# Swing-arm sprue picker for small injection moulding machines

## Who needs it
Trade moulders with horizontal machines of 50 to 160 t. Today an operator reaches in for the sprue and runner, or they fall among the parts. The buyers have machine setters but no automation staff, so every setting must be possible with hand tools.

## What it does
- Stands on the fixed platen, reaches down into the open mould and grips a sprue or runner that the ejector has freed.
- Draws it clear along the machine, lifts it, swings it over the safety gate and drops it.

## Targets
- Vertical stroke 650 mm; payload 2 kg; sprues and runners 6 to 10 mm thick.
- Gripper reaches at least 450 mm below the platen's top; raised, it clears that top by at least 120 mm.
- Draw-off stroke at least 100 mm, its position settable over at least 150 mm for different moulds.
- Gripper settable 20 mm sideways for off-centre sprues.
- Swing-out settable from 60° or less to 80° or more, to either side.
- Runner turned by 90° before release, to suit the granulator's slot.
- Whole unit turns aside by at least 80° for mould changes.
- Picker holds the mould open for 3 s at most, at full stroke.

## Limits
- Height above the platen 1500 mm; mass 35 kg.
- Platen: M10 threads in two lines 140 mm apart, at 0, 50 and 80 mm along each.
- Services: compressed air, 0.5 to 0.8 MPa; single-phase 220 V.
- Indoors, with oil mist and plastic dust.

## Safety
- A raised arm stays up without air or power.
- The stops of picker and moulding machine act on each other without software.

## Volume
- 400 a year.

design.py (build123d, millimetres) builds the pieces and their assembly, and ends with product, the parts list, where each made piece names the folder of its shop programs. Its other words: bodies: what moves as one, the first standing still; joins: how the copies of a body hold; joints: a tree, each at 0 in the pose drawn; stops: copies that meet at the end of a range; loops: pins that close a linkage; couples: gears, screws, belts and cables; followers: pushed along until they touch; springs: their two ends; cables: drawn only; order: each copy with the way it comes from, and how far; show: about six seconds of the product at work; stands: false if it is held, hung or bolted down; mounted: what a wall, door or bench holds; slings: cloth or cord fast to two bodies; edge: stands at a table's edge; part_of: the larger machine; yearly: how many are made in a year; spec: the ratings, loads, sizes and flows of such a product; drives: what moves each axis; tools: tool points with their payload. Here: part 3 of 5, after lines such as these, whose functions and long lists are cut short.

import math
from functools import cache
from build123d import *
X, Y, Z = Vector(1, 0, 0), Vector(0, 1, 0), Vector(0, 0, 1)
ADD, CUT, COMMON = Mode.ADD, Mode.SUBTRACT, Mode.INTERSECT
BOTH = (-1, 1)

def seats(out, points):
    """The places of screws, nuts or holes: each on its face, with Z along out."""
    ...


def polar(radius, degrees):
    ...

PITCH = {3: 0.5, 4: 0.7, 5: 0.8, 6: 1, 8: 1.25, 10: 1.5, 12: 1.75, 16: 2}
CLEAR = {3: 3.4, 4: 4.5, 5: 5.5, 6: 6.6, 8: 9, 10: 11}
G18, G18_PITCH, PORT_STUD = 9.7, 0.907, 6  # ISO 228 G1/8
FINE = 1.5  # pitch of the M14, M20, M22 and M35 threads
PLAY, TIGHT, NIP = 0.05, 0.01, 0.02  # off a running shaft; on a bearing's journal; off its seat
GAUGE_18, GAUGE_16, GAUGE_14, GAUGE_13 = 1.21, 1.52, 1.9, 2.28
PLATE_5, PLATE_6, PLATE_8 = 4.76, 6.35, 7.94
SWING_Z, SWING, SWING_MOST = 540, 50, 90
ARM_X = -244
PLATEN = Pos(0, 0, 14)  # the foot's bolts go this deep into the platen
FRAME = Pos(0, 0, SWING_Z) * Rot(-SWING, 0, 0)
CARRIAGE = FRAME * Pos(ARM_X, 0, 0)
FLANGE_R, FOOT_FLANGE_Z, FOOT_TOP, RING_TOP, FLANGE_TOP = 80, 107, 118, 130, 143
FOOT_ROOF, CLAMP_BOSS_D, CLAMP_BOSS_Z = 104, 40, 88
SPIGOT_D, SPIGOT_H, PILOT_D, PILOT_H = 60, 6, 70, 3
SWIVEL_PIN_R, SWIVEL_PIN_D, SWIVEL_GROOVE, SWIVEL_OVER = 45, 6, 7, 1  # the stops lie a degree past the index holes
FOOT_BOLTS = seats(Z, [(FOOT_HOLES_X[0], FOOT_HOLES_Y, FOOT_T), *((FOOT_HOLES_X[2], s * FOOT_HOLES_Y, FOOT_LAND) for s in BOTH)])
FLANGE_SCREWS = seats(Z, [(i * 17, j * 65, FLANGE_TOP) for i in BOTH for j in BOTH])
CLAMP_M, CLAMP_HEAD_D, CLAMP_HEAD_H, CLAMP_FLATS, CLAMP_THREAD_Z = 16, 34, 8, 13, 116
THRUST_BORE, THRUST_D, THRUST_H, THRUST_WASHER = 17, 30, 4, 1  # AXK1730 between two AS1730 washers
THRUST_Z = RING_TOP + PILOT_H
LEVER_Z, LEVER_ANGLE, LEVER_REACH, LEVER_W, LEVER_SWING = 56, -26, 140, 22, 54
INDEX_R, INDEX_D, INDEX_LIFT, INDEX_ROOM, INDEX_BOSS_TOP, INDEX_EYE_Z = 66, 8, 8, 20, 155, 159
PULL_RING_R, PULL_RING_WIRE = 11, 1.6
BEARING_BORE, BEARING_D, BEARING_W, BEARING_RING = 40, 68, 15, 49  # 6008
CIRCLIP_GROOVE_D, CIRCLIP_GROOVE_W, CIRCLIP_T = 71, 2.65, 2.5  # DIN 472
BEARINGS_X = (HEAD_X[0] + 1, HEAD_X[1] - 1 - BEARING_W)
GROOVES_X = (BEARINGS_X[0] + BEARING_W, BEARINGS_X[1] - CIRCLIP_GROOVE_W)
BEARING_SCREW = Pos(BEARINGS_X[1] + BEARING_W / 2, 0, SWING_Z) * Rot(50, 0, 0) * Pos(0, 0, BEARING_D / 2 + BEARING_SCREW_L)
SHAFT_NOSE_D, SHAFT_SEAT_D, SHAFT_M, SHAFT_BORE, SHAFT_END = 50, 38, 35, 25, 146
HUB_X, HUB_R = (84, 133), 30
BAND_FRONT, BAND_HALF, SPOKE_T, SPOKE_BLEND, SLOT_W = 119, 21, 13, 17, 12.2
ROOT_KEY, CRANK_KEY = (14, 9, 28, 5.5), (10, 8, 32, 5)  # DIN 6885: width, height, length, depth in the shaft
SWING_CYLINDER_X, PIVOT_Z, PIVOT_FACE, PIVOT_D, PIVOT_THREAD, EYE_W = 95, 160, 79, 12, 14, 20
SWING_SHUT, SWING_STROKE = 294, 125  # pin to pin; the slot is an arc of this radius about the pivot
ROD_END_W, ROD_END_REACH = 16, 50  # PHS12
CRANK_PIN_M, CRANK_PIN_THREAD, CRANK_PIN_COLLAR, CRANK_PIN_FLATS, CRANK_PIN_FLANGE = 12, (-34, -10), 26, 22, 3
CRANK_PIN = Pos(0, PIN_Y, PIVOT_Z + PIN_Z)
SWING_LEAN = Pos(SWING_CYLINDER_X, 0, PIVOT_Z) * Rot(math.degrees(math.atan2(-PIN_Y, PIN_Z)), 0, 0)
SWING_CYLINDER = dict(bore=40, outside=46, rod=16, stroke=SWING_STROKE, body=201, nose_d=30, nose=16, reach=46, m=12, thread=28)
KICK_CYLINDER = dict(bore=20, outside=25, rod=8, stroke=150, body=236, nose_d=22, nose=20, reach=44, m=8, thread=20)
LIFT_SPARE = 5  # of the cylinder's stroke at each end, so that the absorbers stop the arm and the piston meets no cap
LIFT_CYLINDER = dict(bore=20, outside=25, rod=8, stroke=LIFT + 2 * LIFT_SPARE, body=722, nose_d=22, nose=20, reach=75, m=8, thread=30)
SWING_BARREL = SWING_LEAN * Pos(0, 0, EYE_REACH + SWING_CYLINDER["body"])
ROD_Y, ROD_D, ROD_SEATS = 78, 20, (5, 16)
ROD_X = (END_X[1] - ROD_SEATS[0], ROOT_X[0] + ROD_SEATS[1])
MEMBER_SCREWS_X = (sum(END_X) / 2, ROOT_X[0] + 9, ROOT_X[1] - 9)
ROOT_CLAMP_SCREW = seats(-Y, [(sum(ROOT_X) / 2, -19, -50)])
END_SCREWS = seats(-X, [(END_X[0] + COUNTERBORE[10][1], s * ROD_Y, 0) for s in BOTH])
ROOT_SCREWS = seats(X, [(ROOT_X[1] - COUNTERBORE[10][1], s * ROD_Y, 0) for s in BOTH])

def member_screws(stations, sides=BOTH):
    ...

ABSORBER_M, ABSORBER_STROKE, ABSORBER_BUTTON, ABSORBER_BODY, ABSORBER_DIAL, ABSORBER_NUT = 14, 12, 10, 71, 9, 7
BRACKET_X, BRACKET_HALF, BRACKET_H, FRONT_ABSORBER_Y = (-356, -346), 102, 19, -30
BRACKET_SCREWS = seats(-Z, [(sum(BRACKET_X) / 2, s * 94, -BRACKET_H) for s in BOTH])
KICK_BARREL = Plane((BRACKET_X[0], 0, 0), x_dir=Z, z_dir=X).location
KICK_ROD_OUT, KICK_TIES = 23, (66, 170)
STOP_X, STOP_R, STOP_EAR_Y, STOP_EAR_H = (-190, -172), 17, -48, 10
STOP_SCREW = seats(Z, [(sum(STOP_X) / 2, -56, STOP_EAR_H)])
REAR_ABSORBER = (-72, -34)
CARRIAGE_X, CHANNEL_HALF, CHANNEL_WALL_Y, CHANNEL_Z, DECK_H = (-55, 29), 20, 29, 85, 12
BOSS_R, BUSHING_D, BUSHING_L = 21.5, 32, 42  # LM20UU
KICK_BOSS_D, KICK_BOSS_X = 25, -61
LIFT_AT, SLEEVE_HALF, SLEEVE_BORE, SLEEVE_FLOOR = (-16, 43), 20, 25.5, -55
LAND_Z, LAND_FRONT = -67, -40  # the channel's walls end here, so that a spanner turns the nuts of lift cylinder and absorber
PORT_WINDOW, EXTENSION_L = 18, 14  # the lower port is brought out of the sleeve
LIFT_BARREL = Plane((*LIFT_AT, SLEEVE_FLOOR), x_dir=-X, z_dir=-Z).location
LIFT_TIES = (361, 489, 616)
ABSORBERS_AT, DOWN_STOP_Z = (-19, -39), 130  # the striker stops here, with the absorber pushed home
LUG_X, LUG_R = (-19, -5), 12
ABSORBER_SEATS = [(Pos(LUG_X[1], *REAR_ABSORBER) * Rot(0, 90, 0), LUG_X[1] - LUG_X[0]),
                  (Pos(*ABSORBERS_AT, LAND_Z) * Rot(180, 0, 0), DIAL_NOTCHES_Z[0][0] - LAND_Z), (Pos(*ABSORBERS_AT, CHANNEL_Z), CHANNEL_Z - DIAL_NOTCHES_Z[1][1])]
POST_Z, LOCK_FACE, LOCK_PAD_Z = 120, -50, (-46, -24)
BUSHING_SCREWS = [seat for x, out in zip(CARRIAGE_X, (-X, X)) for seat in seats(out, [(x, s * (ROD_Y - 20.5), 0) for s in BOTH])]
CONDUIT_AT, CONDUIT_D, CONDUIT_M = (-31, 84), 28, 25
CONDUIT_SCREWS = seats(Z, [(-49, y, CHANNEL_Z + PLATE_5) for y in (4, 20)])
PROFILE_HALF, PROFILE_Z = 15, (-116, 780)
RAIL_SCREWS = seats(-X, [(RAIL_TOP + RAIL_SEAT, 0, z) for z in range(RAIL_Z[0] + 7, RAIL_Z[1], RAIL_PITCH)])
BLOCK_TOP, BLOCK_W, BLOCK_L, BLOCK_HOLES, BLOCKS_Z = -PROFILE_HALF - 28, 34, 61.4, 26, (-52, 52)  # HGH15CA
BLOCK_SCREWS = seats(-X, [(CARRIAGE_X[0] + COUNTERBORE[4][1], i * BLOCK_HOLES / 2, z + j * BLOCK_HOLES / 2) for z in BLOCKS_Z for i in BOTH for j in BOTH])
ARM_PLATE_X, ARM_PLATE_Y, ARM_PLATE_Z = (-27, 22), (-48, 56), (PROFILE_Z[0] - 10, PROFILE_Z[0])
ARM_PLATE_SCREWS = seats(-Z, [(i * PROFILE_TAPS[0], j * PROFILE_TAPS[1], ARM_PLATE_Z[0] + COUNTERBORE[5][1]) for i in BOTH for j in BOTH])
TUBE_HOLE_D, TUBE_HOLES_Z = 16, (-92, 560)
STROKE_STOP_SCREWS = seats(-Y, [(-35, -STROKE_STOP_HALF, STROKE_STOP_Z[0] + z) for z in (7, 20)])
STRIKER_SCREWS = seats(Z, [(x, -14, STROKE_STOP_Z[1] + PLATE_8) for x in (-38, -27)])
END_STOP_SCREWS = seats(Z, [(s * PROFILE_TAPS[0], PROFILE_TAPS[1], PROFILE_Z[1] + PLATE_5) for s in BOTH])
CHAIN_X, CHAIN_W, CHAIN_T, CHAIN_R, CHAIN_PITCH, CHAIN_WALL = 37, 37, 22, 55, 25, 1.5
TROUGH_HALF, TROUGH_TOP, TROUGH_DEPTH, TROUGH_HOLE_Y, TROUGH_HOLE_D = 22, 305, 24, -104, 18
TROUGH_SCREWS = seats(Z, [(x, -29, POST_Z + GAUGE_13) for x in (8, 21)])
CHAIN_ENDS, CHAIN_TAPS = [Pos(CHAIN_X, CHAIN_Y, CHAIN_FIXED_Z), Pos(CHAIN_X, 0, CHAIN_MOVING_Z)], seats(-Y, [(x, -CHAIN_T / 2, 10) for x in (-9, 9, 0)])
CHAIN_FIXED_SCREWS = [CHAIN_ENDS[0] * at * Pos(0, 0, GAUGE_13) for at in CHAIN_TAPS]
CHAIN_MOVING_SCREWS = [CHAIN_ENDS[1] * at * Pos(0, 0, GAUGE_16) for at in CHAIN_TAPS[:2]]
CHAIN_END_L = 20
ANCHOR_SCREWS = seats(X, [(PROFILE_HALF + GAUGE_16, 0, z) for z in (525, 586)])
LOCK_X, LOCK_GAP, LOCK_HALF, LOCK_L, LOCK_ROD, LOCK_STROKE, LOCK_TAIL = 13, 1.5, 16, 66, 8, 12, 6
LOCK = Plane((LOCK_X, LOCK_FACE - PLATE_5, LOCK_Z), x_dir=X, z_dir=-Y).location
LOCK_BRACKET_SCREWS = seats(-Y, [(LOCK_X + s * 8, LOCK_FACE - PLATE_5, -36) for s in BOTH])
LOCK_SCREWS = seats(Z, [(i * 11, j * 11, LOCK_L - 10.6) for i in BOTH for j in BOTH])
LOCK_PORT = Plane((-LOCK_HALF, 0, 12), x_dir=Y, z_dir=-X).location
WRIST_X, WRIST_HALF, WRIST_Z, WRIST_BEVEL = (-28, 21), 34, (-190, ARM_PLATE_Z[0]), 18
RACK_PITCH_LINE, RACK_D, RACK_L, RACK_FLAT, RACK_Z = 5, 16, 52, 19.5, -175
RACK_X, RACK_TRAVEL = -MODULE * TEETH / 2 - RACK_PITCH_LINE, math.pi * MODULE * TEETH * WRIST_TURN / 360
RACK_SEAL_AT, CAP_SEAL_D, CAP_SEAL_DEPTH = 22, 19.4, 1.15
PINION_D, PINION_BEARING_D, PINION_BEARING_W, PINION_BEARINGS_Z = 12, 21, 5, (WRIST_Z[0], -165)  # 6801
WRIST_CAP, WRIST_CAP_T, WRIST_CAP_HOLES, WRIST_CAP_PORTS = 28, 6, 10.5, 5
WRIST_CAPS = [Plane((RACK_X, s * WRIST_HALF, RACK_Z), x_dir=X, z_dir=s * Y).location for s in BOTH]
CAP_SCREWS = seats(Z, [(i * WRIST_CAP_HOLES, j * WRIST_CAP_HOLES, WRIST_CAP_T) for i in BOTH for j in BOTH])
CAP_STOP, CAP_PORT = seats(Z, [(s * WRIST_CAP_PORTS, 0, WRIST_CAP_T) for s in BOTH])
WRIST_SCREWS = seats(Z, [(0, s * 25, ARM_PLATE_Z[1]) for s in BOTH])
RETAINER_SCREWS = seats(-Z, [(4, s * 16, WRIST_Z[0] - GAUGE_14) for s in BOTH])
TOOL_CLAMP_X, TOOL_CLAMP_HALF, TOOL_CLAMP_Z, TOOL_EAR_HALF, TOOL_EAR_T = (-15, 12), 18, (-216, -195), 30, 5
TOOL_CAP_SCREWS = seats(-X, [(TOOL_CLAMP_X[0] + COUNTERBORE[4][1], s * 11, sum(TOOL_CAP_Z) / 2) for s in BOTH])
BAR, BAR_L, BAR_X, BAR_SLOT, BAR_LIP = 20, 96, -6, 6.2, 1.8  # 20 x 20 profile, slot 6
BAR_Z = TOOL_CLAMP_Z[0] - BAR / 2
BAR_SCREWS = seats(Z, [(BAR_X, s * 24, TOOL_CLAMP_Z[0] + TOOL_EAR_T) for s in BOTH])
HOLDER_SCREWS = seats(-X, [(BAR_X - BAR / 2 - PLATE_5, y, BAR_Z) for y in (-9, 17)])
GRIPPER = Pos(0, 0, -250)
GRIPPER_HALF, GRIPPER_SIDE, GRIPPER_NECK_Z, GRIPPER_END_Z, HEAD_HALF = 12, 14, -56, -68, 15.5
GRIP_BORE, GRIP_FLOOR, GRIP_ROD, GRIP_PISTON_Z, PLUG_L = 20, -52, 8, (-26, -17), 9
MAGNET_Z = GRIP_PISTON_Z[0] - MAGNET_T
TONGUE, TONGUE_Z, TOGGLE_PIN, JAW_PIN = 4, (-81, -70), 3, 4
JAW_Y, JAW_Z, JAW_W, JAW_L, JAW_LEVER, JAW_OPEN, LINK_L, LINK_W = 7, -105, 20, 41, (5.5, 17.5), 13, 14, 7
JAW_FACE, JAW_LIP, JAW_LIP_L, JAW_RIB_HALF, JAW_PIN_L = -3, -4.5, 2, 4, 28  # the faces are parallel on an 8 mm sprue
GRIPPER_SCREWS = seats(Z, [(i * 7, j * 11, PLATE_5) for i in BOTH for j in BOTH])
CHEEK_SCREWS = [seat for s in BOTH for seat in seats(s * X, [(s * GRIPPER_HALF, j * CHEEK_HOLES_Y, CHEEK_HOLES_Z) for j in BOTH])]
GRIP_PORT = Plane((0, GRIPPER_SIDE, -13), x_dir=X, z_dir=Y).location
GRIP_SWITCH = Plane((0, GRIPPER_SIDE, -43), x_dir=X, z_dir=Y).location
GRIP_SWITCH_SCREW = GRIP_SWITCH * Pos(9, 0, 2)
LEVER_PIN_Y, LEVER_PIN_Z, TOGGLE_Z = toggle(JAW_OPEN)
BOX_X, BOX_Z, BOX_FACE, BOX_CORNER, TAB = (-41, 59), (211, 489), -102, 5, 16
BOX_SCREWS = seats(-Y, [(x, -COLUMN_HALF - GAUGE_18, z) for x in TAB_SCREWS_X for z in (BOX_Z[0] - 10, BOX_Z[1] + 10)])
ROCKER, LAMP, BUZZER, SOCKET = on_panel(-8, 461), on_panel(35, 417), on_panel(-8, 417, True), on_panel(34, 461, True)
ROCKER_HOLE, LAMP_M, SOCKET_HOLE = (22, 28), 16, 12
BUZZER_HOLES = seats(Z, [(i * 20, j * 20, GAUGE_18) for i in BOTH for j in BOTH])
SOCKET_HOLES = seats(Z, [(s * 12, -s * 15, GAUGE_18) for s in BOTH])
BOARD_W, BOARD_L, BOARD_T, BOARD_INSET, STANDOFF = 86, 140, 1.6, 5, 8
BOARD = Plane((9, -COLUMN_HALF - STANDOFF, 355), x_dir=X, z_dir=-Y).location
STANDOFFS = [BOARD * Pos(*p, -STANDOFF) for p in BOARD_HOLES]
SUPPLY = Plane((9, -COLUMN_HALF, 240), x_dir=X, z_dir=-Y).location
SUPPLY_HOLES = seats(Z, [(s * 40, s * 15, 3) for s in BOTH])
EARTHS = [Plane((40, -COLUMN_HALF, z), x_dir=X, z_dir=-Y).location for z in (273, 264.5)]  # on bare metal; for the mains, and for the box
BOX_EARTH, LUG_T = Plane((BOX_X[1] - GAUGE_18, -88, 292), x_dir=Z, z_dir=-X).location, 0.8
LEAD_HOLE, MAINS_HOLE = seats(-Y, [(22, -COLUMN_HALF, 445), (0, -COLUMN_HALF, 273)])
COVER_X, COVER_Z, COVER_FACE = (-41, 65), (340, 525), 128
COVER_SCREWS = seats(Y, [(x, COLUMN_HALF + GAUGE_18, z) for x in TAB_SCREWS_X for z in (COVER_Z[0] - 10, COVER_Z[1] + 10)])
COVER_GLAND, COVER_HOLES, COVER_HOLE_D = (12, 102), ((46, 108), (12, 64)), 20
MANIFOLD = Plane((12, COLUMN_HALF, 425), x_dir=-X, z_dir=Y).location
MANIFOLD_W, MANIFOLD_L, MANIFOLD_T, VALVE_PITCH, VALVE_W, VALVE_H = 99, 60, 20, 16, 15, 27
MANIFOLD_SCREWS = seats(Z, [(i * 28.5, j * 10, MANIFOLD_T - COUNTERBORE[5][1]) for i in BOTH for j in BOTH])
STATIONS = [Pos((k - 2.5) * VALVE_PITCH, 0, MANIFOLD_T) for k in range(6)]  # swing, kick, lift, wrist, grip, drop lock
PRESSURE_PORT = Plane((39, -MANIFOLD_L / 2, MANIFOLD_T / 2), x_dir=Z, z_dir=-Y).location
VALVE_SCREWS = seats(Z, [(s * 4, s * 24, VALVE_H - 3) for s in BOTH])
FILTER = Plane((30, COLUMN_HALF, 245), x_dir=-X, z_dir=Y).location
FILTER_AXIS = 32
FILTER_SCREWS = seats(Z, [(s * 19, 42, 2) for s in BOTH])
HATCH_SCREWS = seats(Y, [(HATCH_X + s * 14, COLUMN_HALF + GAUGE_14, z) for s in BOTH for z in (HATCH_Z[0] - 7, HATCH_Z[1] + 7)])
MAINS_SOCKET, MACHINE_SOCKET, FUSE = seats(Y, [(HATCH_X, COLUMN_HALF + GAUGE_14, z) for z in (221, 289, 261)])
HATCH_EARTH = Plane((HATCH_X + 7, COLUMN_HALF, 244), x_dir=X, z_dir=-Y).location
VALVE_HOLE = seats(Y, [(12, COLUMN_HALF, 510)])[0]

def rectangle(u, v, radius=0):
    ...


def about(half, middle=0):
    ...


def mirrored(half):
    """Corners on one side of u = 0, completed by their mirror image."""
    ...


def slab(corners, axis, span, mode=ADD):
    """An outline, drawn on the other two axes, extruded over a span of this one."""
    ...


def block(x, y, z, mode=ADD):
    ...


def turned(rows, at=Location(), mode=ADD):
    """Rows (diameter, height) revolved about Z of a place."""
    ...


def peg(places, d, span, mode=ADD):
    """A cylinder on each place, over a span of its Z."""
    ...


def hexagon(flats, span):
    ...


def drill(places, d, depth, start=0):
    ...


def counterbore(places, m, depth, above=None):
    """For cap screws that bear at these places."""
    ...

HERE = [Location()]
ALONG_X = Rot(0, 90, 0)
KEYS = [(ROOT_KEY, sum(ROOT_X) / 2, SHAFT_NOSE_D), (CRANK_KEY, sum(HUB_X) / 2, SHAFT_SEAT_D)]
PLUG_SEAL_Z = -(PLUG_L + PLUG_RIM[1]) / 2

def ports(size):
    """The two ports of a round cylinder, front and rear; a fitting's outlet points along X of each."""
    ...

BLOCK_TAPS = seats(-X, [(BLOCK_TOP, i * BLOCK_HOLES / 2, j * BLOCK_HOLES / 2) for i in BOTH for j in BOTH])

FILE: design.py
def chain_end():
    with BuildPart() as end:
        block(about(CHAIN_W / 2), about(CHAIN_T / 2), (0, CHAIN_END_L))
        block(about(CHAIN_W / 2 - 4), about(CHAIN_T / 2 - 4), (0, CHAIN_END_L), CUT)
        drill(CHAIN_TAPS, 4, 4)
    return end.part


LOCK_BORE, LOCK_PISTON_Z = 20, (20, 30)


def lock_body():
    with BuildPart() as part:
        slab(rectangle(about(LOCK_HALF), about(LOCK_HALF), 2), "z", (0, LOCK_L))
        for s in BOTH:
            block(about(2), (s * (LOCK_HALF - 3), s * LOCK_HALF), (0, LOCK_L), CUT)
            block((-LOCK_HALF, 2 - LOCK_HALF), about(1.5, s * 6.5), (20, LOCK_L), CUT)
        peg(HERE, LOCK_BORE, (LOCK_PISTON_Z[0], LOCK_PISTON_Z[1] + LOCK_STROKE), CUT)
        peg(HERE, LOCK_ROD + PLAY, (0, LOCK_L), CUT)
        peg(HERE, 18, (LOCK_L - 2, LOCK_L), CUT)
        peg(LOCK_SCREWS, 7.5, (0, LOCK_L), CUT)
        drill(LOCK_SCREWS, CLEAR[4], LOCK_L)
        drill([LOCK_PORT], 5, 5)
    return part.part


def lock_rod():
    tip, back, piston = -PLATE_5 - LOCK_STROKE, LOCK_L + LOCK_TAIL, LOCK_BORE - PLAY
    with BuildPart() as part:
        turned([(0, tip), (LOCK_ROD - 2, tip), (LOCK_ROD, tip + 1), (LOCK_ROD, LOCK_PISTON_Z[0]), (piston, LOCK_PISTON_Z[0]), (piston, LOCK_PISTON_Z[1]),
                (LOCK_ROD, LOCK_PISTON_Z[1]),
                (LOCK_ROD, back), (5, back), (5, back + 8), (0, back + 8)])
    return part.part


# Push-in elbows: thread and its length, hexagon, body, outlet's height and reach, tube, height of the needle's knob
FLOW_CONTROL_6 = dict(m=G18, thread=PORT_STUD, flats=12, d=11, out=13, reach=20, tube=6, knob=30)
FLOW_CONTROL_4 = dict(FLOW_CONTROL_6, tube=4)
FLOW_CONTROL_M5 = dict(m=5, thread=3.5, flats=8, d=8, out=9, reach=14, tube=4, knob=25)
ELBOW_M5 = dict(FLOW_CONTROL_M5, knob=0)


def elbow(size):
    top, outlet = size["out"] + size["d"] / 2 + 2, [Pos(0, 0, size["out"]) * ALONG_X]
    with BuildPart() as part:
        peg(HERE, size["m"], (-size["thread"], 0))
        hexagon(size["flats"], (0, 3))
        peg(HERE, size["d"] - 0.2, (3, top))
        peg(outlet, size["tube"] + 3.5, (0, size["reach"]))
        drill([at * Pos(0, 0, size["reach"]) for at in outlet], size["tube"], 6)
        if size["knob"]:
            peg(HERE, 3.5, (top, size["knob"]))
            peg(HERE, size["d"] - 2, (size["knob"] - 4, size["knob"]))
    return part.part


def port_extension():
    with BuildPart() as part:
        peg(HERE, G18, (-PORT_STUD, 0))
        hexagon(13, (0, EXTENSION_L))
        drill([Pos(0, 0, EXTENSION_L)], G18, 7)
        peg(HERE, 6, (-PORT_STUD, EXTENSION_L), CUT)
    return part.part


def pressure_switch():
    with BuildPart() as part:
        peg(HERE, G18, (-PORT_STUD, 0))
        hexagon(14, (0, 8))
        peg(HERE, 16, (8, 36))
    return part.part


def cable_tie(d, tube):
    """Round a cylinder and the tube that lies on its +X side."""
    def loop(more):
        big, small, apart = d / 2 + more, tube / 2 + 0.1 + more, (d + tube) / 2 + 0.1
        lean = math.degrees(math.acos((big - small) / apart))
        on_big, on_small = (lambda a: polar(big, a)), (lambda a: Vector(polar(small, a)) + X * apart)
        with BuildSketch() as face:
            with BuildLine():
                ThreePointArc(on_big(lean), on_big(180), on_big(-lean))
                ThreePointArc(on_small(lean), on_small(0), on_small(-lean))
                for s in BOTH:
                    Line(on_big(s * lean), on_small(s * lean))
            make_face()
        return face.sketch

    with BuildPart() as tie:
        extrude(loop(1.2), 2.5, both=True)
        extrude(loop(0), 2.5, both=True, mode=CUT)
    return tie.part


def band_switch(d):
    """A reed switch on the +X side of its band."""
    with BuildPart() as part:
        peg(HERE, d + 1.2, about(4))
        block((d / 2 - 1, d / 2 + 8), about(4), about(11))
        peg(HERE, d, about(12), CUT)
    return part.part


def grip_switch():
    with BuildPart() as part:
        block((-11, 4), about(9), (0, 12))
        block((4, GRIPPER_HALF + 1), about(8), (0, 2))
        with BuildSketch():
            with Locations((GRIP_SWITCH_SCREW.position.X, 0)):
                SlotCenterToCenter(8, CLEAR[3], rotation=90)
        extrude(amount=2, mode=CUT)
    return part.part


GLAND_H, GLAND_THREAD = 30, 12


def conduit_gland():
    with BuildPart() as part:
        hexagon(32, (0, 6))
        turned([(0, -GLAND_THREAD), (CONDUIT_M, -GLAND_THREAD), (CONDUIT_M, 3), (31, 3), (31, 7), (35, 9), (35, GLAND_H - 2), (33, GLAND_H), (0, GLAND_H)])
        peg(HERE, 20, (-GLAND_THREAD, GLAND_H), CUT)
        peg(HERE, CONDUIT_D + 0.5, (12, GLAND_H), CUT)
    return part.part


VALVE_OUTLETS, COIL_END, SWING_ELBOWS = [(0, 19, VALVE_H + 8), (0, 4, VALVE_H + 20)], 73, 180


def valve(outlets=2, turn=0):
    """Its coils lie side by side at the +Y end. Its push-in elbows point that way too, or are turned; a port without one has a plug."""
    elbows = Rot(0, 0, turn)
    with BuildPart() as part:
        block(about(VALVE_W / 2), about(28), (0, VALVE_H))
        block(about(VALVE_W / 2 - 0.5), (28, COIL_END), (1, VALVE_H - 1))
        peg([elbows * Pos(x, y - 11, 0) for x, y, _ in VALVE_OUTLETS], 10, (VALVE_H, VALVE_H + 3))
        for x, y, z in VALVE_OUTLETS[:outlets]:
            peg([elbows * Pos(x, y - 11, 0)], 10, (VALVE_H, z + 4))
            peg([elbows * at for at in seats(Y, [(x, y, z)])], 9, (-11, 0))
        peg(VALVE_SCREWS, 6, (0, 3), CUT)
        drill(VALVE_SCREWS, CLEAR[3], VALVE_H)
    return part.part


MANIFOLD_INLET = (0, -MANIFOLD_L / 2 - 16, MANIFOLD_T / 2)


def manifold():
    """With a non-return valve in its push-in inlet, a port on the supply for the pressure switch, and two silencers."""
    with BuildPart() as part:
        block(about(MANIFOLD_W / 2), about(MANIFOLD_L / 2), (0, MANIFOLD_T))
        peg(seats(Y, [MANIFOLD_INLET]), 14, (0, 16))
        drill([PRESSURE_PORT], G18, 7)
        peg(seats(Y, [(s * 22, -MANIFOLD_L / 2, MANIFOLD_T / 2) for s in BOTH]), 13, (-22, 0))
        counterbore(MANIFOLD_SCREWS, 5, MANIFOLD_T)
        drill([station * at for station in STATIONS for at in VALVE_SCREWS], 3, 8, VALVE_H - 3)
    return part.part


FILTER_INLET, FILTER_OUTLET = (36, 0, FILTER_AXIS), (-31, 18, FILTER_AXIS)


def filter_regulator():
    """With bracket, gauge and push-in fittings; Y is up."""
    upright = Plane((0, 0, FILTER_AXIS), x_dir=X, z_dir=Y).location
    with BuildPart() as part:
        block(about(26), (10, 49), (0, 2))
        block(about(20), (16, 18), (0, FILTER_AXIS))
        slab(rectangle(about(20), about(20, FILTER_AXIS), 5), "y", about(18))
        turned([(0, -84), (8, -84), (8, -74), (30, -70, 8), (32, -18), (0, -18)], upright)
        turned([(0, 18), (28, 18), (28, 28), (24, 30), (24, 54, 3), (0, 54)], upright)
        peg(HERE, 30, (FILTER_AXIS + 20, FILTER_AXIS + 30))
        peg(seats(X, [FILTER_INLET]), 17, (-16, 0))
        peg(seats(X, [(FILTER_OUTLET[0], 0, FILTER_AXIS)]), 15, (-7, 11))
        peg(seats(Y, [FILTER_OUTLET]), 13, (-18, 0))
        drill(FILTER_SCREWS, CLEAR[5], 2)
    return part.part


def panel_part(m, head, height, depth):
    """A socket, fuse holder or lamp that a nut holds in a panel; Z is 0 under its collar."""
    with BuildPart() as part:
        turned([(0, -depth), (m - 3, -depth), (m - 3, -9), (m, -9), (m, 0), (head, 0), (head, 0.4 * height), (head - 4, 0.4 * height), (head - 4, height, 2.5),
                (0, height)])
    return part.part


def rocker_switch():
    w, h = ROCKER_HOLE
    with BuildPart() as part:
        block(about(w / 2 + 1.5), about(h / 2 + 1.5), (0, 2))
        block(about(w / 2 - 0.1), about(h / 2 - 0.1), (-18, 0))
        slab([(-11, 2), (11, 2), (11, 7), (0, 3.5), (-11, 3)], "x", about(8))
        slab(mirrored([(h / 2 + 0.5, -GAUGE_18), (h / 2 - 0.2, -8)]), "x", about(4))
        with Locations(*[(i * 5, j * 6, -22) for i in BOTH for j in BOTH]):
            Box(6.3, 0.8, 8)
    return part.part


def buzzer():
    with BuildPart() as part:
        slab(rectangle(about(24), about(24), 4), "z", (-5, 0))
        peg(HERE, 42, (-14, 0))
        peg(HERE, 40, (-2, 0), CUT)
        drill(BUZZER_HOLES, 3, 5, GAUGE_18)
    return part.part


def pendant_socket():
    with BuildPart() as part:
        slab([(-16, 12, 2), (9, -19, 2), (16, -19, 2), (16, -12, 2), (-9, 19, 2), (-16, 19, 2)], "z", (-4, 0))
        peg(HERE, 16, (-18, 0))
        peg(HERE, SOCKET_HOLE - 2, (-10, 0), CUT)
        drill(SOCKET_HOLES, 3, 4, GAUGE_18)
    return part.part


def power_supply():
    """A potted module with ears, and a terminal block at each end."""
    with BuildPart() as part:
        block(about(45.5), about(19.75), (0, 3))
        block(about(35), about(19.75), (0, 28.5))
        block(about(45), about(8), (0, 17))
        drill(SUPPLY_HOLES, CLEAR[3], 3)
    return part.part


def grommet(hole, grip, flange):
    """Z is 0 under its flange."""
    with BuildPart() as part:
        turned([(hole - 2, -grip - 2), (hole - 0.6, -grip - 2), (hole + 1, -grip), (hole, -grip), (hole, 0), (hole + flange, 0), (hole + flange, 1.2),
                (hole - 2, 1.2)])
    return part.part


def tube_bush():
    """Z is 0 under its flange; the rubber is pressed into its hole."""
    d = TUBE_HOLE_D + 0.2
    with BuildPart() as part:
        turned([(d - 2, -4.5), (d - 0.6, -4.5), (d, -4), (d, 0), (d + 2, 0), (d + 2, 1.2), (d - 2, 1.2)])
    return part.part


def ring_lug():
    with BuildPart() as part:
        peg(HERE, 8, (0, LUG_T))
        block((-14, 0), about(2), (0, LUG_T))
        block((-14, -7), about(2), (0, 4))
        peg(HERE, 4.3, (0, LUG_T), CUT)
    return part.part


# ==== Where each copy stands, body by body
def on(frame, places, lift=0):
    return [frame * at * Pos(0, 0, lift) for at in places]


def along_x(frame, *points):
    return [frame * Pos(*p) * ALONG_X for p in points]


WORLD, FLIP = Location(), Rot(180, 0, 0)
LEVER = Rot(0, 0, LEVER_ANGLE)
INDEX = Pos(-INDEX_R, 0, RING_TOP) * Rot(0, 0, 45)
SWING_BODY = SWING_BARREL * Rot(0, 0, 90)
ROD_END = SWING_LEAN * Pos(0, 0, SWING_SHUT + SWING_STROKE)
KICK_BODY, LIFT_BODY = FRAME * KICK_BARREL, CARRIAGE * LIFT_BARREL
RACK = CARRIAGE * Plane((RACK_X, RACK_TRAVEL / 2, RACK_Z), x_dir=X, z_dir=Y).location
CAPS = on(CARRIAGE, WRIST_CAPS)
HAND = CARRIAGE * GRIPPER
SIDES = [HAND, HAND * Rot(0, 0, 180)]
JAWS = [side * Pos(0, JAW_Y, JAW_Z) * Rot(JAW_OPEN, 0, 0) for side in SIDES]
LINKS = [side * Plane((TONGUE / 2 + 0.03, 0, TOGGLE_Z), x_dir=(0, LEVER_PIN_Y, LEVER_PIN_Z - TOGGLE_Z), z_dir=X).location for side in SIDES]
GLANDS = [Pos(*COVER_GLAND, COVER_Z[1]), CARRIAGE * Pos(*CONDUIT_AT, CHANNEL_Z + PLATE_5)]
VALVES = on(MANIFOLD, STATIONS)
SWING_FITTINGS = [SWING_BODY * at * Rot(0, 0, turn) for at, turn in zip(ports(SWING_CYLINDER), (180, 0))]
KICK_FITTINGS = [KICK_BODY * at * Rot(0, 0, turn) for at, turn in zip(ports(KICK_CYLINDER), (90, 0))]
LIFT_PORTS = on(LIFT_BODY, ports(LIFT_CYLINDER))
LIFT_FITTINGS = [LIFT_PORTS[0] * Pos(0, 0, EXTENSION_L) * Rot(0, 0, -90), LIFT_PORTS[1]]
SWING_SWITCHES = [SWING_BODY * Pos(0, 0, z) * Rot(0, 0, 60) for z in (-42, 42 - SWING_CYLINDER["body"])]
LIFT_SWITCH_Z = SLEEVE_FLOOR + LIFT_CYLINDER["body"] - 40
LIFT_SWITCH = LIFT_BODY * Pos(0, 0, SLEEVE_FLOOR - LIFT_SWITCH_Z) * Rot(0, 0, 120)
SHAFT_BEARINGS = along_x(FRAME, *((x, 0, 0) for x in BEARINGS_X))
PINION_BEARINGS = [CARRIAGE * Pos(0, 0, z) for z in PINION_BEARINGS_Z]
BALL_FACE = CRANK_PIN * seats(-X, [(SWING_CYLINDER_X - ROD_END_W / 2, 0, 0)])[0]
BOX_MIDDLE = Pos(sum(BOX_X) / 2, 0, sum(BOX_Z) / 2)
# Each absorber: the body that carries it, its button's face when pushed home, how far the plunger stands out as drawn, and what meets it
ABSORBERS = {
    "front absorber": ("kick bracket", seats(-X, [(CARRIAGE_X[0] - ABSORBER_STROKE, FRONT_ABSORBER_Y, 0)])[0], ABSORBER_STROKE, "Carriage-1"),
    "rear absorber": ("carriage", seats(-X, [(STOP_X[0] - ARM_X, *REAR_ABSORBER)])[0], 0, "Rear stop-1"),
    "up absorber": ("carriage", Pos(*ABSORBERS_AT, ARM_PLATE_Z[1]), 0, "Arm plate-1"),
    "down absorber": ("carriage", Pos(*ABSORBERS_AT, DOWN_STOP_Z) * FLIP, ABSORBER_STROKE, "Striker-1")}
NOSES = on(CARRIAGE, [home for _, home, _, _ in ABSORBERS.values()], ABSORBER_BUTTON)

BODIES = {
    "foot": {"Foot": [WORLD], "Foot washer": FOOT_BOLTS, "Foot bolt": on(WORLD, FOOT_BOLTS, 2)},
    "swivel clamp": {
        "Clamp screw": [LEVER], "Clamp lever": [LEVER * Pos(0, 0, LEVER_Z)], "Lever washer": [Pos(0, 0, LEVER_Z) * FLIP],
        "Lever screw": [Pos(0, 0, LEVER_Z - 1.6) * FLIP], "Thrust washer": [Pos(0, 0, THRUST_Z + THRUST_H - THRUST_WASHER)]},

    "column": {
        "Swivel ring": [WORLD], "Swivel stop pin": [Pos(SWIVEL_PIN_R, 0, FOOT_TOP - 5)], "Column": [WORLD], "Flange washer": FLANGE_SCREWS,
        "Flange screw": on(WORLD, FLANGE_SCREWS, 2), "Thrust bearing": [Pos(0, 0, THRUST_Z)],
        "Index spring": [INDEX * Pos(0, 0, 2)], "Circlip": along_x(Pos(0, 0, SWING_Z), (GROOVES_X[0], 0, 0), (BEARINGS_X[1] - CIRCLIP_T, 0, 0)),
        "Shaft bearing outer ring": SHAFT_BEARINGS, "Bearing screw": [BEARING_SCREW],
        "Pivot pin": along_x(WORLD, (PIVOT_FACE, 0, PIVOT_Z)), "Pivot clip": along_x(WORLD, (SWING_CYLINDER_X + EYE_W / 2, 0, PIVOT_Z)),
        "Electrical box": [WORLD], "Box end": [WORLD, BOX_MIDDLE * Rot(0, 180, 0) * BOX_MIDDLE.inverse()],
        "Box screw": BOX_SCREWS, "Mains switch": [ROCKER], "Alarm lamp": [LAMP], "Lamp nut": [LAMP * Pos(0, 0, -GAUGE_18) * FLIP],
        "Buzzer": [BUZZER], "Pendant socket": [SOCKET], "Panel screw": on(BUZZER, BUZZER_HOLES) + on(SOCKET, SOCKET_HOLES),
        "Standoff": STANDOFFS, "Control board": [BOARD], "Board screw": on(WORLD, STANDOFFS, STANDOFF + BOARD_T), "Power supply": [SUPPLY],
        "Supply screw": on(SUPPLY, SUPPLY_HOLES),
        "Earth lug": [*EARTHS, BOX_EARTH, HATCH_EARTH], "Earth nut": on(WORLD, [BOX_EARTH, HATCH_EARTH], LUG_T),
        "Earth screw": [*on(WORLD, EARTHS, LUG_T), BOX_EARTH * Pos(0, 0, -GAUGE_18) * FLIP, HATCH_EARTH * Pos(0, 0, -GAUGE_14) * FLIP],
        "Lead grommet": [LEAD_HOLE, VALVE_HOLE], "Mains grommet": [MAINS_HOLE],
        "Socket plate": [WORLD], "Socket plate screw": HATCH_SCREWS, "Mains socket": [MAINS_SOCKET], "Machine socket": [MACHINE_SOCKET], "Fuse holder": [FUSE],
        "Socket nut": [at * Pos(0, 0, -GAUGE_14) * FLIP for at in (MAINS_SOCKET, MACHINE_SOCKET)], "Fuse nut": [FUSE * Pos(0, 0, -GAUGE_14) * FLIP],
        "Manifold": [MANIFOLD], "Manifold screw": on(MANIFOLD, MANIFOLD_SCREWS), "Pressure switch": [MANIFOLD * PRESSURE_PORT],
        "Swing valve": VALVES[:1], "Valve": VALVES[1:4], "Grip valve": VALVES[4:5], "Lock valve": VALVES[5:],
        "Valve screw": [v * at for v in VALVES for at in VALVE_SCREWS],
        "Filter regulator": [FILTER], "Filter screw": on(FILTER, FILTER_SCREWS), "Valve cover": [WORLD],
        "Cover bush": [Pos(*p, COVER_Z[0]) * FLIP for p in COVER_HOLES], "Cover screw": COVER_SCREWS,
        "Conduit gland": GLANDS[:1], "Gland nut": [GLANDS[0] * Pos(0, 0, -GAUGE_18) * FLIP]},
    "index pin": {"Index pin": [INDEX], "Pull ring": [INDEX * Pos(0, PULL_RING_R - 0.1, INDEX_EYE_Z - RING_TOP)]},
    "swing barrel": {"Swing cylinder": [SWING_BODY], "Swing switch": SWING_SWITCHES, "Swing flow control": SWING_FITTINGS},
    "swing rod": {"Swing piston rod": [SWING_BODY * Pos(0, 0, SWING_STROKE)], "Rod end nut": [ROD_END * Pos(0, 0, -ROD_END_REACH) * FLIP],
                  "Rod end": [ROD_END]},
    "crank pin": {
        "Rod end ball": [ROD_END], "Crank pin": on(CRANK_PIN, seats(-X, [(BAND_FRONT, 0, 0)])),
        "Rod end washer": [BALL_FACE], "Rod end screw": [BALL_FACE * Pos(0, 0, 1.6)],
        "Crank pin washer": along_x(CRANK_PIN, (HUB_X[1], 0, 0)), "Crank pin nut": along_x(CRANK_PIN, (HUB_X[1] + 2.5, 0, 0))},
    "frame": {
        "Swing shaft": [FRAME], "Shaft bearing inner ring": SHAFT_BEARINGS, "Bearing spacer": along_x(FRAME, (GROOVES_X[0], 0, 0)),
        "Crank spacer": along_x(FRAME, (BEARINGS_X[1] + BEARING_W, 0, 0)),
        "Root key": [FRAME * Pos(KEYS[0][1], 0, SHAFT_NOSE_D / 2 - ROOT_KEY[3])], "Crank key": [FRAME * Pos(KEYS[1][1], 0, SHAFT_SEAT_D / 2 - CRANK_KEY[3])],
        "Crank": [FRAME], "Shaft nut": along_x(FRAME, (HUB_X[1], 0, 0)), "Root plate": [FRAME], "Root clamp screw": on(FRAME, ROOT_CLAMP_SCREW),
        "Guide rod": along_x(FRAME, *((ROD_X[0], s * ROD_Y, 0) for s in BOTH)), "Root screw": on(FRAME, ROOT_SCREWS), "End plate": [FRAME],
        "End screw": on(FRAME, END_SCREWS),
        "Side member": [FRAME * FLIP, FRAME], "Member screw": on(FRAME, member_screws(MEMBER_SCREWS_X))},
    "rear stop": {"Rear stop": [FRAME], "Rear stop screw": on(FRAME, STOP_SCREW)},
    "kick bracket": {
        "Kick bracket": [FRAME], "Bracket screw": on(FRAME, BRACKET_SCREWS), "Kick cylinder": [KICK_BODY],
        "Kick cylinder nut": along_x(FRAME, (BRACKET_X[1], 0, 0)),
        "Kick flow control": KICK_FITTINGS, "Kick tie": [KICK_BODY * Pos(0, 0, -z) for z in KICK_TIES],
        "Shock absorber": NOSES[:1],
        "Absorber nut": on(FRAME, seats(-X, [(BRACKET_X[0], FRONT_ABSORBER_Y, 0)]))},
    "carriage": {
        "Carriage": [CARRIAGE], "Ball bushing": along_x(CARRIAGE, *((CARRIAGE_X[0] + k * BUSHING_L, s * ROD_Y, 0) for k in range(2) for s in BOTH)),
        "Bushing washer": on(CARRIAGE, BUSHING_SCREWS), "Bushing screw": on(CARRIAGE, BUSHING_SCREWS, 1),
        "Kick piston rod": [KICK_BODY * Pos(0, 0, KICK_ROD_OUT)], "Kick rod nut": on(CARRIAGE, seats(-X, [(KICK_BOSS_X, 0, 0)])),
        "Rail block": [CARRIAGE * Pos(0, 0, z) for z in BLOCKS_Z], "Block screw": on(CARRIAGE, BLOCK_SCREWS),
        "Lift cylinder": [LIFT_BODY], "Lift cylinder nut": [LIFT_BODY * Pos(0, 0, SLEEVE_FLOOR - LAND_Z)], "Lift flow control": LIFT_FITTINGS,
        "Lift tie": [LIFT_BODY * Pos(0, 0, -z) for z in LIFT_TIES], "Arm-up switch": [LIFT_SWITCH], "Port extension": LIFT_PORTS[:1],
        "Shock absorber": NOSES[1:],
        "Absorber nut": on(CARRIAGE, [*seats(-X, [(LUG_X[0], *REAR_ABSORBER)]), Pos(*ABSORBERS_AT, LAND_Z) * FLIP, Pos(*ABSORBERS_AT, CHANNEL_Z)]),
        "Lock bracket": [CARRIAGE], "Lock bracket screw": on(CARRIAGE, LOCK_BRACKET_SCREWS), "Lock cylinder": [CARRIAGE * LOCK],
        "Lock screw": on(CARRIAGE * LOCK, LOCK_SCREWS),
        "Elbow": [CARRIAGE * LOCK * LOCK_PORT], "Conduit bracket": [CARRIAGE], "Conduit bracket screw": on(CARRIAGE, CONDUIT_SCREWS),
        "Conduit gland": GLANDS[1:], "Gland nut": [GLANDS[1] * Pos(0, 0, -PLATE_5) * FLIP],
        "Chain trough": [CARRIAGE], "Trough grommet": [CARRIAGE * Pos(CHAIN_X, TROUGH_HOLE_Y, POST_Z + GAUGE_13)], "Trough screw": on(CARRIAGE, TROUGH_SCREWS),
        "Cable chain": [CARRIAGE], "Chain end": on(CARRIAGE, CHAIN_ENDS[:1]), "Chain screw": on(CARRIAGE, CHAIN_FIXED_SCREWS)},
    **{name: {"Absorber plunger": [nose * Pos(0, 0, -out)]} for (name, (_, _, out, _)), nose in zip(ABSORBERS.items(), NOSES)},
    "lock pin": {"Lock pin": [CARRIAGE * LOCK], "Lock knob": [CARRIAGE * LOCK * Pos(0, 0, LOCK_L + LOCK_TAIL)]},
    "arm": {
        "Arm profile": [CARRIAGE], "Rail": [CARRIAGE], "Rail screw": on(CARRIAGE, RAIL_SCREWS), "Arm plate": [CARRIAGE],
        "Arm plate screw": on(CARRIAGE, ARM_PLATE_SCREWS), "End stop": [CARRIAGE], "End stop screw": on(CARRIAGE, END_STOP_SCREWS),
        "Lift piston rod": [LIFT_BODY * Pos(0, 0, LIFT_SPARE)],
        "Lift rod nut": on(CARRIAGE, [Pos(*LIFT_AT, ARM_PLATE_Z[1]), Pos(*LIFT_AT, ARM_PLATE_Z[0]) * FLIP]),
        "Chain anchor": [CARRIAGE], "Chain end": on(CARRIAGE, CHAIN_ENDS[1:]), "Anchor screw": on(CARRIAGE, ANCHOR_SCREWS),
        "Chain end screw": on(CARRIAGE, CHAIN_MOVING_SCREWS),
        "Tube bush": along_x(CARRIAGE, (PROFILE_HALF, 0, TUBE_HOLES_Z[0]), (PROFILE_HALF + GAUGE_16, 0, TUBE_HOLES_Z[1])),
        "Wrist body": [CARRIAGE], "Wrist screw": on(CARRIAGE, WRIST_SCREWS), "Pinion bearing outer ring": PINION_BEARINGS, "Wrist retainer": [CARRIAGE],
        "Retainer screw": on(CARRIAGE, RETAINER_SCREWS),
        "Cap seal": on(WORLD, CAPS, -CAP_SEAL_DEPTH / 2), "Wrist cap": CAPS, "Cap screw": [cap * at for cap in CAPS for at in CAP_SCREWS],
        "Wrist stop screw": [cap * CAP_STOP * Pos(0, 0, 16 - WRIST_CAP_T - (WRIST_HALF - (RACK_L + RACK_TRAVEL) / 2)) for cap in CAPS],
        "Wrist stop nut": [cap * CAP_STOP * Rot(0, 0, 30) for cap in CAPS],
        "Wrist flow control": [cap * CAP_PORT for cap in CAPS]},
    "stroke stop": {
        "Stop jaw": [CARRIAGE], "Stop counter jaw": [CARRIAGE], "Stop jaw screw": on(CARRIAGE, STROKE_STOP_SCREWS), "Striker": [CARRIAGE],
        "Striker screw": on(CARRIAGE, STRIKER_SCREWS)},
    "rack": {"Rack piston": [RACK], "Piston seal": [RACK * Pos(0, 0, s * RACK_SEAL_AT) for s in BOTH]},
    "wrist": {
        "Wrist pinion": [CARRIAGE], "Pinion bearing inner ring": PINION_BEARINGS, "Tool clamp": [CARRIAGE], "Tool clamp cap": [CARRIAGE],
        "Tool clamp screw": on(CARRIAGE, TOOL_CAP_SCREWS),
        "Tool bar": [CARRIAGE * Pos(BAR_X, 0, BAR_Z) * Rot(90, 0, 0)], "Bar screw": on(CARRIAGE, BAR_SCREWS), "Gripper holder": [CARRIAGE],
        "Holder screw": on(CARRIAGE, HOLDER_SCREWS),
        "Slot nut": [CARRIAGE * Plane(at.position - Plane(at).z_dir * (t + BAR_LIP), x_dir=Y, z_dir=Plane(at).z_dir).location
                     for screws, t in ((BAR_SCREWS, TOOL_EAR_T), (HOLDER_SCREWS, PLATE_5)) for at in screws],
        "Gripper body": [HAND], "Gripper plug": [HAND], "Plug seal": [HAND * Pos(0, 0, PLUG_SEAL_Z)], "Gripper spring": [HAND * Pos(0, 0, GRIP_FLOOR)],
        "Gripper screw": on(HAND, GRIPPER_SCREWS),
        "Cheek plate": SIDES, "Cheek screw": on(HAND, CHEEK_SCREWS), "Jaw pivot": along_x(HAND, *((-JAW_PIN_L / 2, s * JAW_Y, JAW_Z) for s in BOTH)),
        "Elbow": [HAND * GRIP_PORT], "Grip switch": [HAND * GRIP_SWITCH], "Grip switch screw": [HAND * GRIP_SWITCH_SCREW]},
    "gripper piston": {"Gripper piston": [HAND], "Gripper seal": [HAND * Pos(0, 0, sum(GRIP_PISTON_Z) / 2)], "Piston magnet": [HAND * Pos(0, 0, MAGNET_Z)],
                       "Toggle pin": along_x(HAND, (-JAW_W / 2, 0, TOGGLE_Z))},
    "far jaw": {"Jaw": JAWS[:1], "Toggle pin": along_x(JAWS[0], (-JAW_W / 2, *JAW_LEVER))},
    "near jaw": {"Jaw": JAWS[1:], "Toggle pin": along_x(JAWS[1], (-JAW_W / 2, *JAW_LEVER))},
    "far link": {"Toggle link": LINKS[:1]},
    "near link": {"Toggle link": LINKS[1:]},
}


def listed(piece):
    """The copies of a piece: name, body and place."""
    found = [(body, at) for body, pieces in BODIES.items() for at in pieces.get(piece, [])]
    return [(f"{piece}-{k}", body, at) for k, (body, at) in enumerate(found, 1)]


def copies(piece, shape):
    return [PLATEN * at * shape for _, _, at in listed(piece)]


# ==== The pieces
# Screws and studs that are not settings go in with medium thread locker, and pipe threads with sealant.
def point(place, *p):
    return [round(v, 4) for v in (place * Pos(*p or (0, 0, 0))).position]


def spot(place, *p):
    """A point of the product."""
    return point(PLATEN * place, *p)


def way(place, direction):
    return [round(v, 6) for v in (place * Pos(direction)).position - place.position]


def thread(male, d, pitch, place, length):
    return {"male": male, "d": d, "pitch": pitch, "from": point(place), "to": point(place, 0, 0, -length)}


def taps(places, m, depth, start=0):
    return [thread(False, m, PITCH[m], at * Pos(0, 0, -start), depth) for at in places]


def stud(size):
    return thread(True, size["m"], PITCH.get(size["m"], G18_PITCH), WORLD, size["thread"])


def port_threads(size):
    return [thread(False, G18, G18_PITCH, at, 7) for at in ports(size)]


def nose_thread(size):
    return thread(True, size["nose_d"], FINE, Pos(0, 0, size["nose"]), size["nose"])


def rod_thread(size, pitch):
    return thread(True, size["m"], pitch, Pos(0, 0, size["reach"]), size["thread"])


def made(folder, material, finish, **more):
    return {"folder": folder, "material": material, "finish": finish, **more}


def screw(name, finish="blackened steel"):
    return {"bought": name, "finish": finish}


def unit(name, finish, grams, *threads, **more):
    return {"bought": name, "finish": finish, "grams": grams, **({"threads": list(threads)} if threads else {}), **more}


SHAFT_BEARING = "ball bearing 6008-2RS, 40 x 68 x 15"
ROD_END_UNIT = "rod end bearing PHS12, M12 x 1.25"
SWING_UNIT = "round air cylinder 40 x 125, cushioned, magnetic piston, pivot eye, 1 MPa"
KICK_UNIT = "round air cylinder 20 x 150, 1 MPa"
LIFT_UNIT = "round air cylinder 20 x 660, cushioned, magnetic piston, long rod, 1 MPa"
LOCK_UNIT = "compact air cylinder 20 x 12, through rod, spring extended, 1 MPa"
CHAIN_UNIT = "closed cable chain 37 x 22, radius 55, end brackets with M4 steel inserts"
GUIDE_UNIT = "linear guide HGR15 x 891 with two HGH15CA blocks"
ABSORBER_UNIT = "adjustable hydraulic shock absorber M14 x 1.5, 12 mm stroke, 20 J, with return spring and integral fixed stop"
THRUST_UNIT = "needle thrust bearing AXK1730 with two AS1730 washers, 17 x 30 x 4"
AXIS_VALVE = "5/3 solenoid valve, closed centre, 15 mm wide, two coils 24 V 1 W at one end, G1/8, 0.8 MPa"

PIECES = {
    "Foot": made("foot", "aluminium A356", "white paint",
                 threads=[thread(False, CLAMP_M, PITCH[CLAMP_M], Pos(0, 0, FOOT_TOP - SPIGOT_H), FOOT_TOP - SPIGOT_H - CLAMP_BOSS_Z)]),
    "Swivel ring": made("swivel_ring", "mild steel S235", "blackened steel"),
    "Clamp screw": made("clamp_screw", "steel C45", "zinc steel",
                        threads=[thread(True, CLAMP_M, PITCH[CLAMP_M], Pos(0, 0, CLAMP_THREAD_Z), CLAMP_THREAD_Z - LEVER_Z)]),
    "Clamp lever": made("clamp_lever", "structural steel S355", "nickel"),
    "Index pin": made("index_pin", "steel C45", "nickel"),
    "Index spring": made("index_spring", "spring steel", "steel"),
    "Column": made("column", "aluminium A356", "white paint",
                   threads=[thread(False, 10, PITCH[10], Pos(PIVOT_FACE, 0, PIVOT_Z) * ALONG_X, PIVOT_THREAD + 2.5)]),
    "Swing shaft": made("swing_shaft", "steel C45", "blackened steel"),
    "Bearing spacer": made("bearing_spacer", "mild steel S235", "blackened steel"),
    "Crank spacer": made("crank_spacer", "mild steel S235", "blackened steel"),
    "Crank": made("crank", "aluminium A356", "white paint"),
    "Crank pin": made("crank_pin", "alloy steel 42CrMo4", "blackened steel",
                      threads=[thread(True, CRANK_PIN_M, PITCH[CRANK_PIN_M], Pos(0, 0, CRANK_PIN_THREAD[1]), CRANK_PIN_THREAD[1] - CRANK_PIN_THREAD[0])]),
    "Pivot pin": made("pivot_pin", "steel C45", "blackened steel", threads=[thread(True, 10, PITCH[10], Pos(0, 0, -3.15), PIVOT_THREAD - 3.15)]),
    "Root plate": made("root_plate", "aluminium 6061-T6", "white paint"),
    "End plate": made("end_plate", "aluminium 6061-T6", "white paint"),
    "Guide rod": made("guide_rod", "hardened shaft steel", "chrome"),
    "Side member": made("side_member", "aluminium 6063-T6", "#e4e6e4 paint"),
    "Kick bracket": made("kick_bracket", "aluminium 6061-T6", "aluminium",
                         threads=[thread(False, ABSORBER_M, FINE, Pos(BRACKET_X[1], FRONT_ABSORBER_Y, 0) * ALONG_X, BRACKET_X[1] - BRACKET_X[0])]),
    "Rear stop": made("rear_stop", "mild steel S235", "blackened steel"),
    "Carriage": made("carriage", "aluminium A356", "white paint", threads=[thread(False, ABSORBER_M, FINE, at, depth) for at, depth in ABSORBER_SEATS]),
    "Lock bracket": made("lock_bracket", "mild steel S235", "nickel"),
    "Lock knob": made("lock_knob", "aluminium 6061-T6", "aluminium"),
    "Conduit bracket": made("conduit_bracket", "mild steel S235", "white paint"),
    "Chain trough": made("chain_trough", "structural steel S355", "white paint"),
    "Chain anchor": made("chain_anchor", "steel DC01", "white paint"),
    "Arm profile": made("arm_profile", "aluminium 6063-T6", "aluminium"),
    "Arm plate": made("arm_plate", "aluminium 6061-T6", "aluminium"),
    "Stop jaw": made("stop_jaw", "mild steel S235", "nickel"),
    "Stop counter jaw": made("stop_counter_jaw", "mild steel S235", "nickel"),
    "Striker": made("striker", "mild steel S235", "nickel"),
    "Wrist body": made("wrist_body", "aluminium 6061-T6", "#1f2022 anodised aluminium"),
    "Wrist cap": made("wrist_cap", "aluminium 6061-T6", "aluminium", threads=[*taps([CAP_STOP], 4, WRIST_CAP_T), *taps([CAP_PORT], 5, WRIST_CAP_T)]),
    "Rack piston": made("rack_piston", "steel C45", "steel"),
    "Wrist pinion": made("wrist_pinion", "steel C45", "steel"),
    "Wrist retainer": made("wrist_retainer", "steel DC01", "blackened steel"),
    "Tool clamp": made("tool_clamp", "aluminium 6061-T6", "aluminium"),
    "Tool clamp cap": made("tool_clamp_cap", "aluminium 6061-T6", "aluminium"),
    "Tool bar": made("tool_bar", "aluminium 6063-T6", "aluminium"),
    "Gripper holder": made("gripper_holder", "mild steel S235", "blackened steel"),
    "Gripper body": made("gripper_body", "aluminium 6061-T6", "aluminium"),
    "Gripper plug": made("gripper_plug", "aluminium 6061-T6", "aluminium"),
    "Gripper piston": made("gripper_piston", "stainless steel 303", "stainless steel"),
    "Gripper spring": made("gripper_spring", "spring steel", "steel"),
    "Cheek plate": made("cheek_plate", "stainless steel 304", "stainless steel"),
    "Jaw": made("jaw", "alloy steel 42CrMo4", "nickel"),
    "Toggle link": made("toggle_link", "mild steel S235", "blackened steel"),
    "Electrical box": made("electrical_box", "steel DC01", "white paint"),
    "Valve cover": made("valve_cover", "steel DC01", "white paint"),
    "Control board": made("control_board", "FR4", "green plastic"),
    "Box end": made("box_end", "steel DC01", "white paint"),
    "Socket plate": made("socket_plate", "steel DC01", "white paint"),
    "End stop": made("end_stop", "mild steel S235", "nickel"),
    "Foot washer": {"bought": "ISO7089 M10", "finish": "blackened steel"},
    "Foot bolt": {**screw("ISO4762 M10x30"), "hosted": True},
    "Lever washer": unit("ISO 7093 large washer M6", "zinc steel", 3),
    "Lever screw": screw("ISO4762 M6x12"),
    "Thrust bearing": unit(THRUST_UNIT, "steel", 8),
    "Thrust washer": unit(THRUST_UNIT, "steel", 4),
    "Swivel stop pin": unit("ISO 8734 hardened dowel pin 6 x 16", "steel", 3.5),
    "Flange washer": {"bought": "ISO7089 M10", "finish": "blackened steel"},
    "Flange screw": screw("ISO4762 M10x25"),
    "Pull ring": unit("split key ring 24 mm", "nickel", 1),
    "Circlip": unit("DIN 472 retaining ring, spring clip 68 x 2.5", "blackened steel", 18, material="spring steel", flexible=True),
    "Shaft bearing outer ring": unit(SHAFT_BEARING, "blackened steel", 125),
    "Shaft bearing inner ring": unit(SHAFT_BEARING, "steel", 65),
    "Bearing screw": screw("ISO4026 M6x16"),
    "Root key": unit("DIN 6885 A parallel key 14 x 9 x 28", "steel", 25),
    "Crank key": unit("DIN 6885 A parallel key 10 x 8 x 32", "steel", 19),
    "Shaft nut": unit("self-locking slotted nut GUK M35 x 1.5, 53 x 11", "zinc steel", 75, thread(False, SHAFT_M, FINE, Pos(0, 0, 11), 11)),
    "Pivot clip": {"bought": "DIN6799 9"},
    "Swing cylinder": unit(SWING_UNIT, "aluminium", 480, *port_threads(SWING_CYLINDER)),
    "Swing piston rod": unit(SWING_UNIT, "chrome", 380, rod_thread(SWING_CYLINDER, 1.25)),
    "Swing switch": unit("reed switch 24 V 0.1 A with 46 mm band clamp", "black plastic", 15),
    "Swing flow control": unit("one-way flow control elbow G1/8, 6 mm tube", "black plastic", 18, stud(FLOW_CONTROL_6)),
    "Rod end nut": {"bought": "ISO4035 M12x1.25"},
    "Rod end": unit(ROD_END_UNIT, "zinc steel", 85, thread(False, 12, 1.25, Pos(0, 0, 24 - ROD_END_REACH), 24)),
    "Rod end ball": unit(ROD_END_UNIT, "steel", 25),
    "Rod end washer": unit("ISO 7093 large washer M6", "zinc steel", 3),
    "Rod end screw": screw("ISO4762 M6x12"),
    "Crank pin washer": {"bought": "ISO7089 M12", "finish": "blackened steel"},
    "Crank pin nut": {"bought": "ISO7040 M12"},
    "Root clamp screw": screw("ISO4762 M10x45"),
    "Root screw": screw("ISO4762 M10x30"),
    "End screw": screw("ISO4762 M10x30"),
    "Member screw": screw("ISO7380 M5x10"),
    "Rear stop screw": screw("ISO4762 M6x20"),
    "Bracket screw": screw("ISO4762 M5x35"),
    "Kick cylinder": unit(KICK_UNIT, "aluminium", 190, nose_thread(KICK_CYLINDER), *port_threads(KICK_CYLINDER)),
    "Kick piston rod": unit(KICK_UNIT, "chrome", 110, rod_thread(KICK_CYLINDER, PITCH[8])),
    "Kick cylinder nut": unit("cylinder nose nut M22 x 1.5", "zinc steel", 14, thread(False, 22, FINE, Pos(0, 0, 7), 7)),
    "Kick rod nut": {"bought": "ISO4035 M8", "finish": "blackened steel"},
    "Kick flow control": unit("one-way flow control elbow G1/8, 4 mm tube", "black plastic", 17, stud(FLOW_CONTROL_4)),
    "Kick tie": unit("cable tie 5 x 120", "black plastic", 1, flexible=True),
    "Shock absorber": unit(ABSORBER_UNIT, "blackened steel", 70, thread(True, ABSORBER_M, FINE, Pos(0, 0, ABSORBER_BODY), ABSORBER_BODY)),
    "Absorber plunger": unit(ABSORBER_UNIT, "blackened steel", 12),
    "Absorber nut": unit("shock absorber lock nut M14 x 1.5, 19 across flats", "blackened steel", 8,
                         thread(False, ABSORBER_M, FINE, Pos(0, 0, ABSORBER_NUT), ABSORBER_NUT)),
    "Ball bushing": unit("linear ball bushing LM20UU, 20 x 32 x 42", "steel", 88),
    "Bushing washer": unit("ISO 7093 large washer M4", "zinc steel", 1),
    "Bushing screw": screw("ISO7380 M4x8", "zinc steel"),
    "Rail": unit(GUIDE_UNIT, "steel", 1290),
    "Rail block": unit(GUIDE_UNIT, "steel", 180, *taps(BLOCK_TAPS, 4, 6)),
    "Rail screw": screw("ISO4762 M4x16"),
    "Block screw": screw("ISO4762 M4x12"),
    "Lift cylinder": unit(LIFT_UNIT, "aluminium", 420, nose_thread(LIFT_CYLINDER), *port_threads(LIFT_CYLINDER)),
    "Lift piston rod": unit(LIFT_UNIT, "chrome", 320, rod_thread(LIFT_CYLINDER, PITCH[8])),
    "Lift cylinder nut": unit("cylinder nose nut M22 x 1.5", "zinc steel", 14, thread(False, 22, FINE, Pos(0, 0, 7), 7)),
    "Lift rod nut": {"bought": "ISO4032 M8"},
    "Lift flow control": unit("one-way flow control elbow G1/8, 6 mm tube", "black plastic", 18, stud(FLOW_CONTROL_6)),
    "Port extension": unit("hexagon extension G1/8, male and female, 13 across flats", "nickel", 11, thread(True, G18, G18_PITCH, WORLD, PORT_STUD),
                           thread(False, G18, G18_PITCH, Pos(0, 0, EXTENSION_L), 7)),
    "Lift tie": unit("cable tie 5 x 120", "black plastic", 1, flexible=True),
    "Arm-up switch": unit("reed switch 24 V 0.1 A with 25 mm band clamp", "black plastic", 12),
    "Lock bracket screw": screw("ISO4762 M5x12"),
    "Lock cylinder": unit(LOCK_UNIT, "aluminium", 130, *taps([LOCK_PORT], 5, 5)),
    "Lock pin": unit(LOCK_UNIT, "chrome", 45, thread(True, 5, PITCH[5], Pos(0, 0, LOCK_L + LOCK_TAIL + 8), 8)),
    "Lock screw": screw("ISO4762 M4x60"),
    "Elbow": unit("push-in elbow M5, 4 mm tube", "black plastic", 4, stud(ELBOW_M5)),
    "Conduit bracket screw": screw("ISO7380 M4x12"),
    "Conduit gland": unit("gland M25 x 1.5 for 28 mm corrugated conduit", "black plastic", 20, thread(True, CONDUIT_M, FINE, WORLD, GLAND_THREAD)),
    "Gland nut": unit("gland lock nut M25 x 1.5", "black plastic", 3, thread(False, CONDUIT_M, FINE, Pos(0, 0, 6), 6)),
    "Trough screw": screw("ISO4762 M5x12"),
    "Cable chain": unit(CHAIN_UNIT, "#26272b plastic", 180, material="PA6-GF30", flexible=True),
    "Chain end": unit(CHAIN_UNIT, "#26272b plastic", 12, *taps(CHAIN_TAPS, 4, 4)),
    "Chain screw": screw("ISO7380 M4x6", "zinc steel"),
    "Chain end screw": screw("ISO7380 M4x5", "zinc steel"),
    "Anchor screw": screw("ISO7380 M4x6", "zinc steel"),
    "Arm plate screw": screw("ISO4762 M5x16"),
    "Stop jaw screw": screw("ISO4762 M6x35"),
    "Striker screw": screw("ISO4762 M5x16"),
    "End stop screw": screw("ISO4762 M5x16"),
    "Wrist screw": screw("ISO4762 M6x20"),
    "Pinion bearing outer ring": {"bought": "BEARING 6801"},
    "Pinion bearing inner ring": {"bought": "BEARING 6801"},
    "Retainer screw": screw("ISO7380 M3x8"),
    "Cap seal": {"bought": "ORING 16x1.5", "material": "rubber NBR"},
    "Piston seal": {"bought": "ORING 13x1.5", "material": "rubber NBR"},
    "Cap screw": screw("ISO7380 M3x12", "zinc steel"),
    "Wrist stop screw": screw("ISO4026 M4x16"),
    "Wrist stop nut": unit("sealing lock nut M4, with a polyamide ring that seals thread and face", "zinc steel", 1,
                           thread(False, 4, PITCH[4], Pos(0, 0, 4.2), 4.2)),
    "Wrist flow control": unit("one-way flow control elbow M5, 4 mm tube", "black plastic", 8, stud(FLOW_CONTROL_M5)),
    "Tool clamp screw": screw("ISO4762 M4x20"),
    "Bar screw": screw("ISO4762 M4x10"),
    "Holder screw": screw("ISO4762 M4x10"),
    "Slot nut": unit("sliding nut M4 for slot 6", "zinc steel", 3, thread(False, 4, PITCH[4], Pos(0, 0, 1.2), 4.4)),
    "Gripper screw": screw("ISO4762 M3x12"),
    "Cheek screw": screw("ISO7380 M3x8", "zinc steel"),
    "Jaw pivot": unit("ISO 8734 hardened dowel pin 4 x 28", "steel", 2.8),
    "Toggle pin": unit("ISO 8734 hardened dowel pin 3 x 20", "steel", 1.1),
    "Gripper seal": {"bought": "ORING 17x1.5", "material": "rubber NBR"},
    "Plug seal": {"bought": "ORING 18x1.5", "material": "rubber NBR"},
    "Piston magnet": unit("ring magnet 18 x 8 x 3, plastic-bonded ferrite, magnetised along its axis", "black plastic", 2.2),
    "Grip switch": unit("two-wire magnetic cylinder switch 24 V 0.1 A, 0.2 mm hysteresis, with slotted ear", "black plastic", 6),
    "Grip switch screw": screw("ISO7380 M3x6"),
    "Box screw": screw("ISO4762 M4x8", "zinc steel"),
    "Mains switch": unit("snap-in rocker switch, two-pole, 250 V 16 A, with fully insulated receptacles", "black plastic", 14),
    "Alarm lamp": unit("panel indicator 16 mm, red, 24 V 20 mA", "#a01818 plastic", 12, thread(True, LAMP_M, 1, WORLD, 9)),
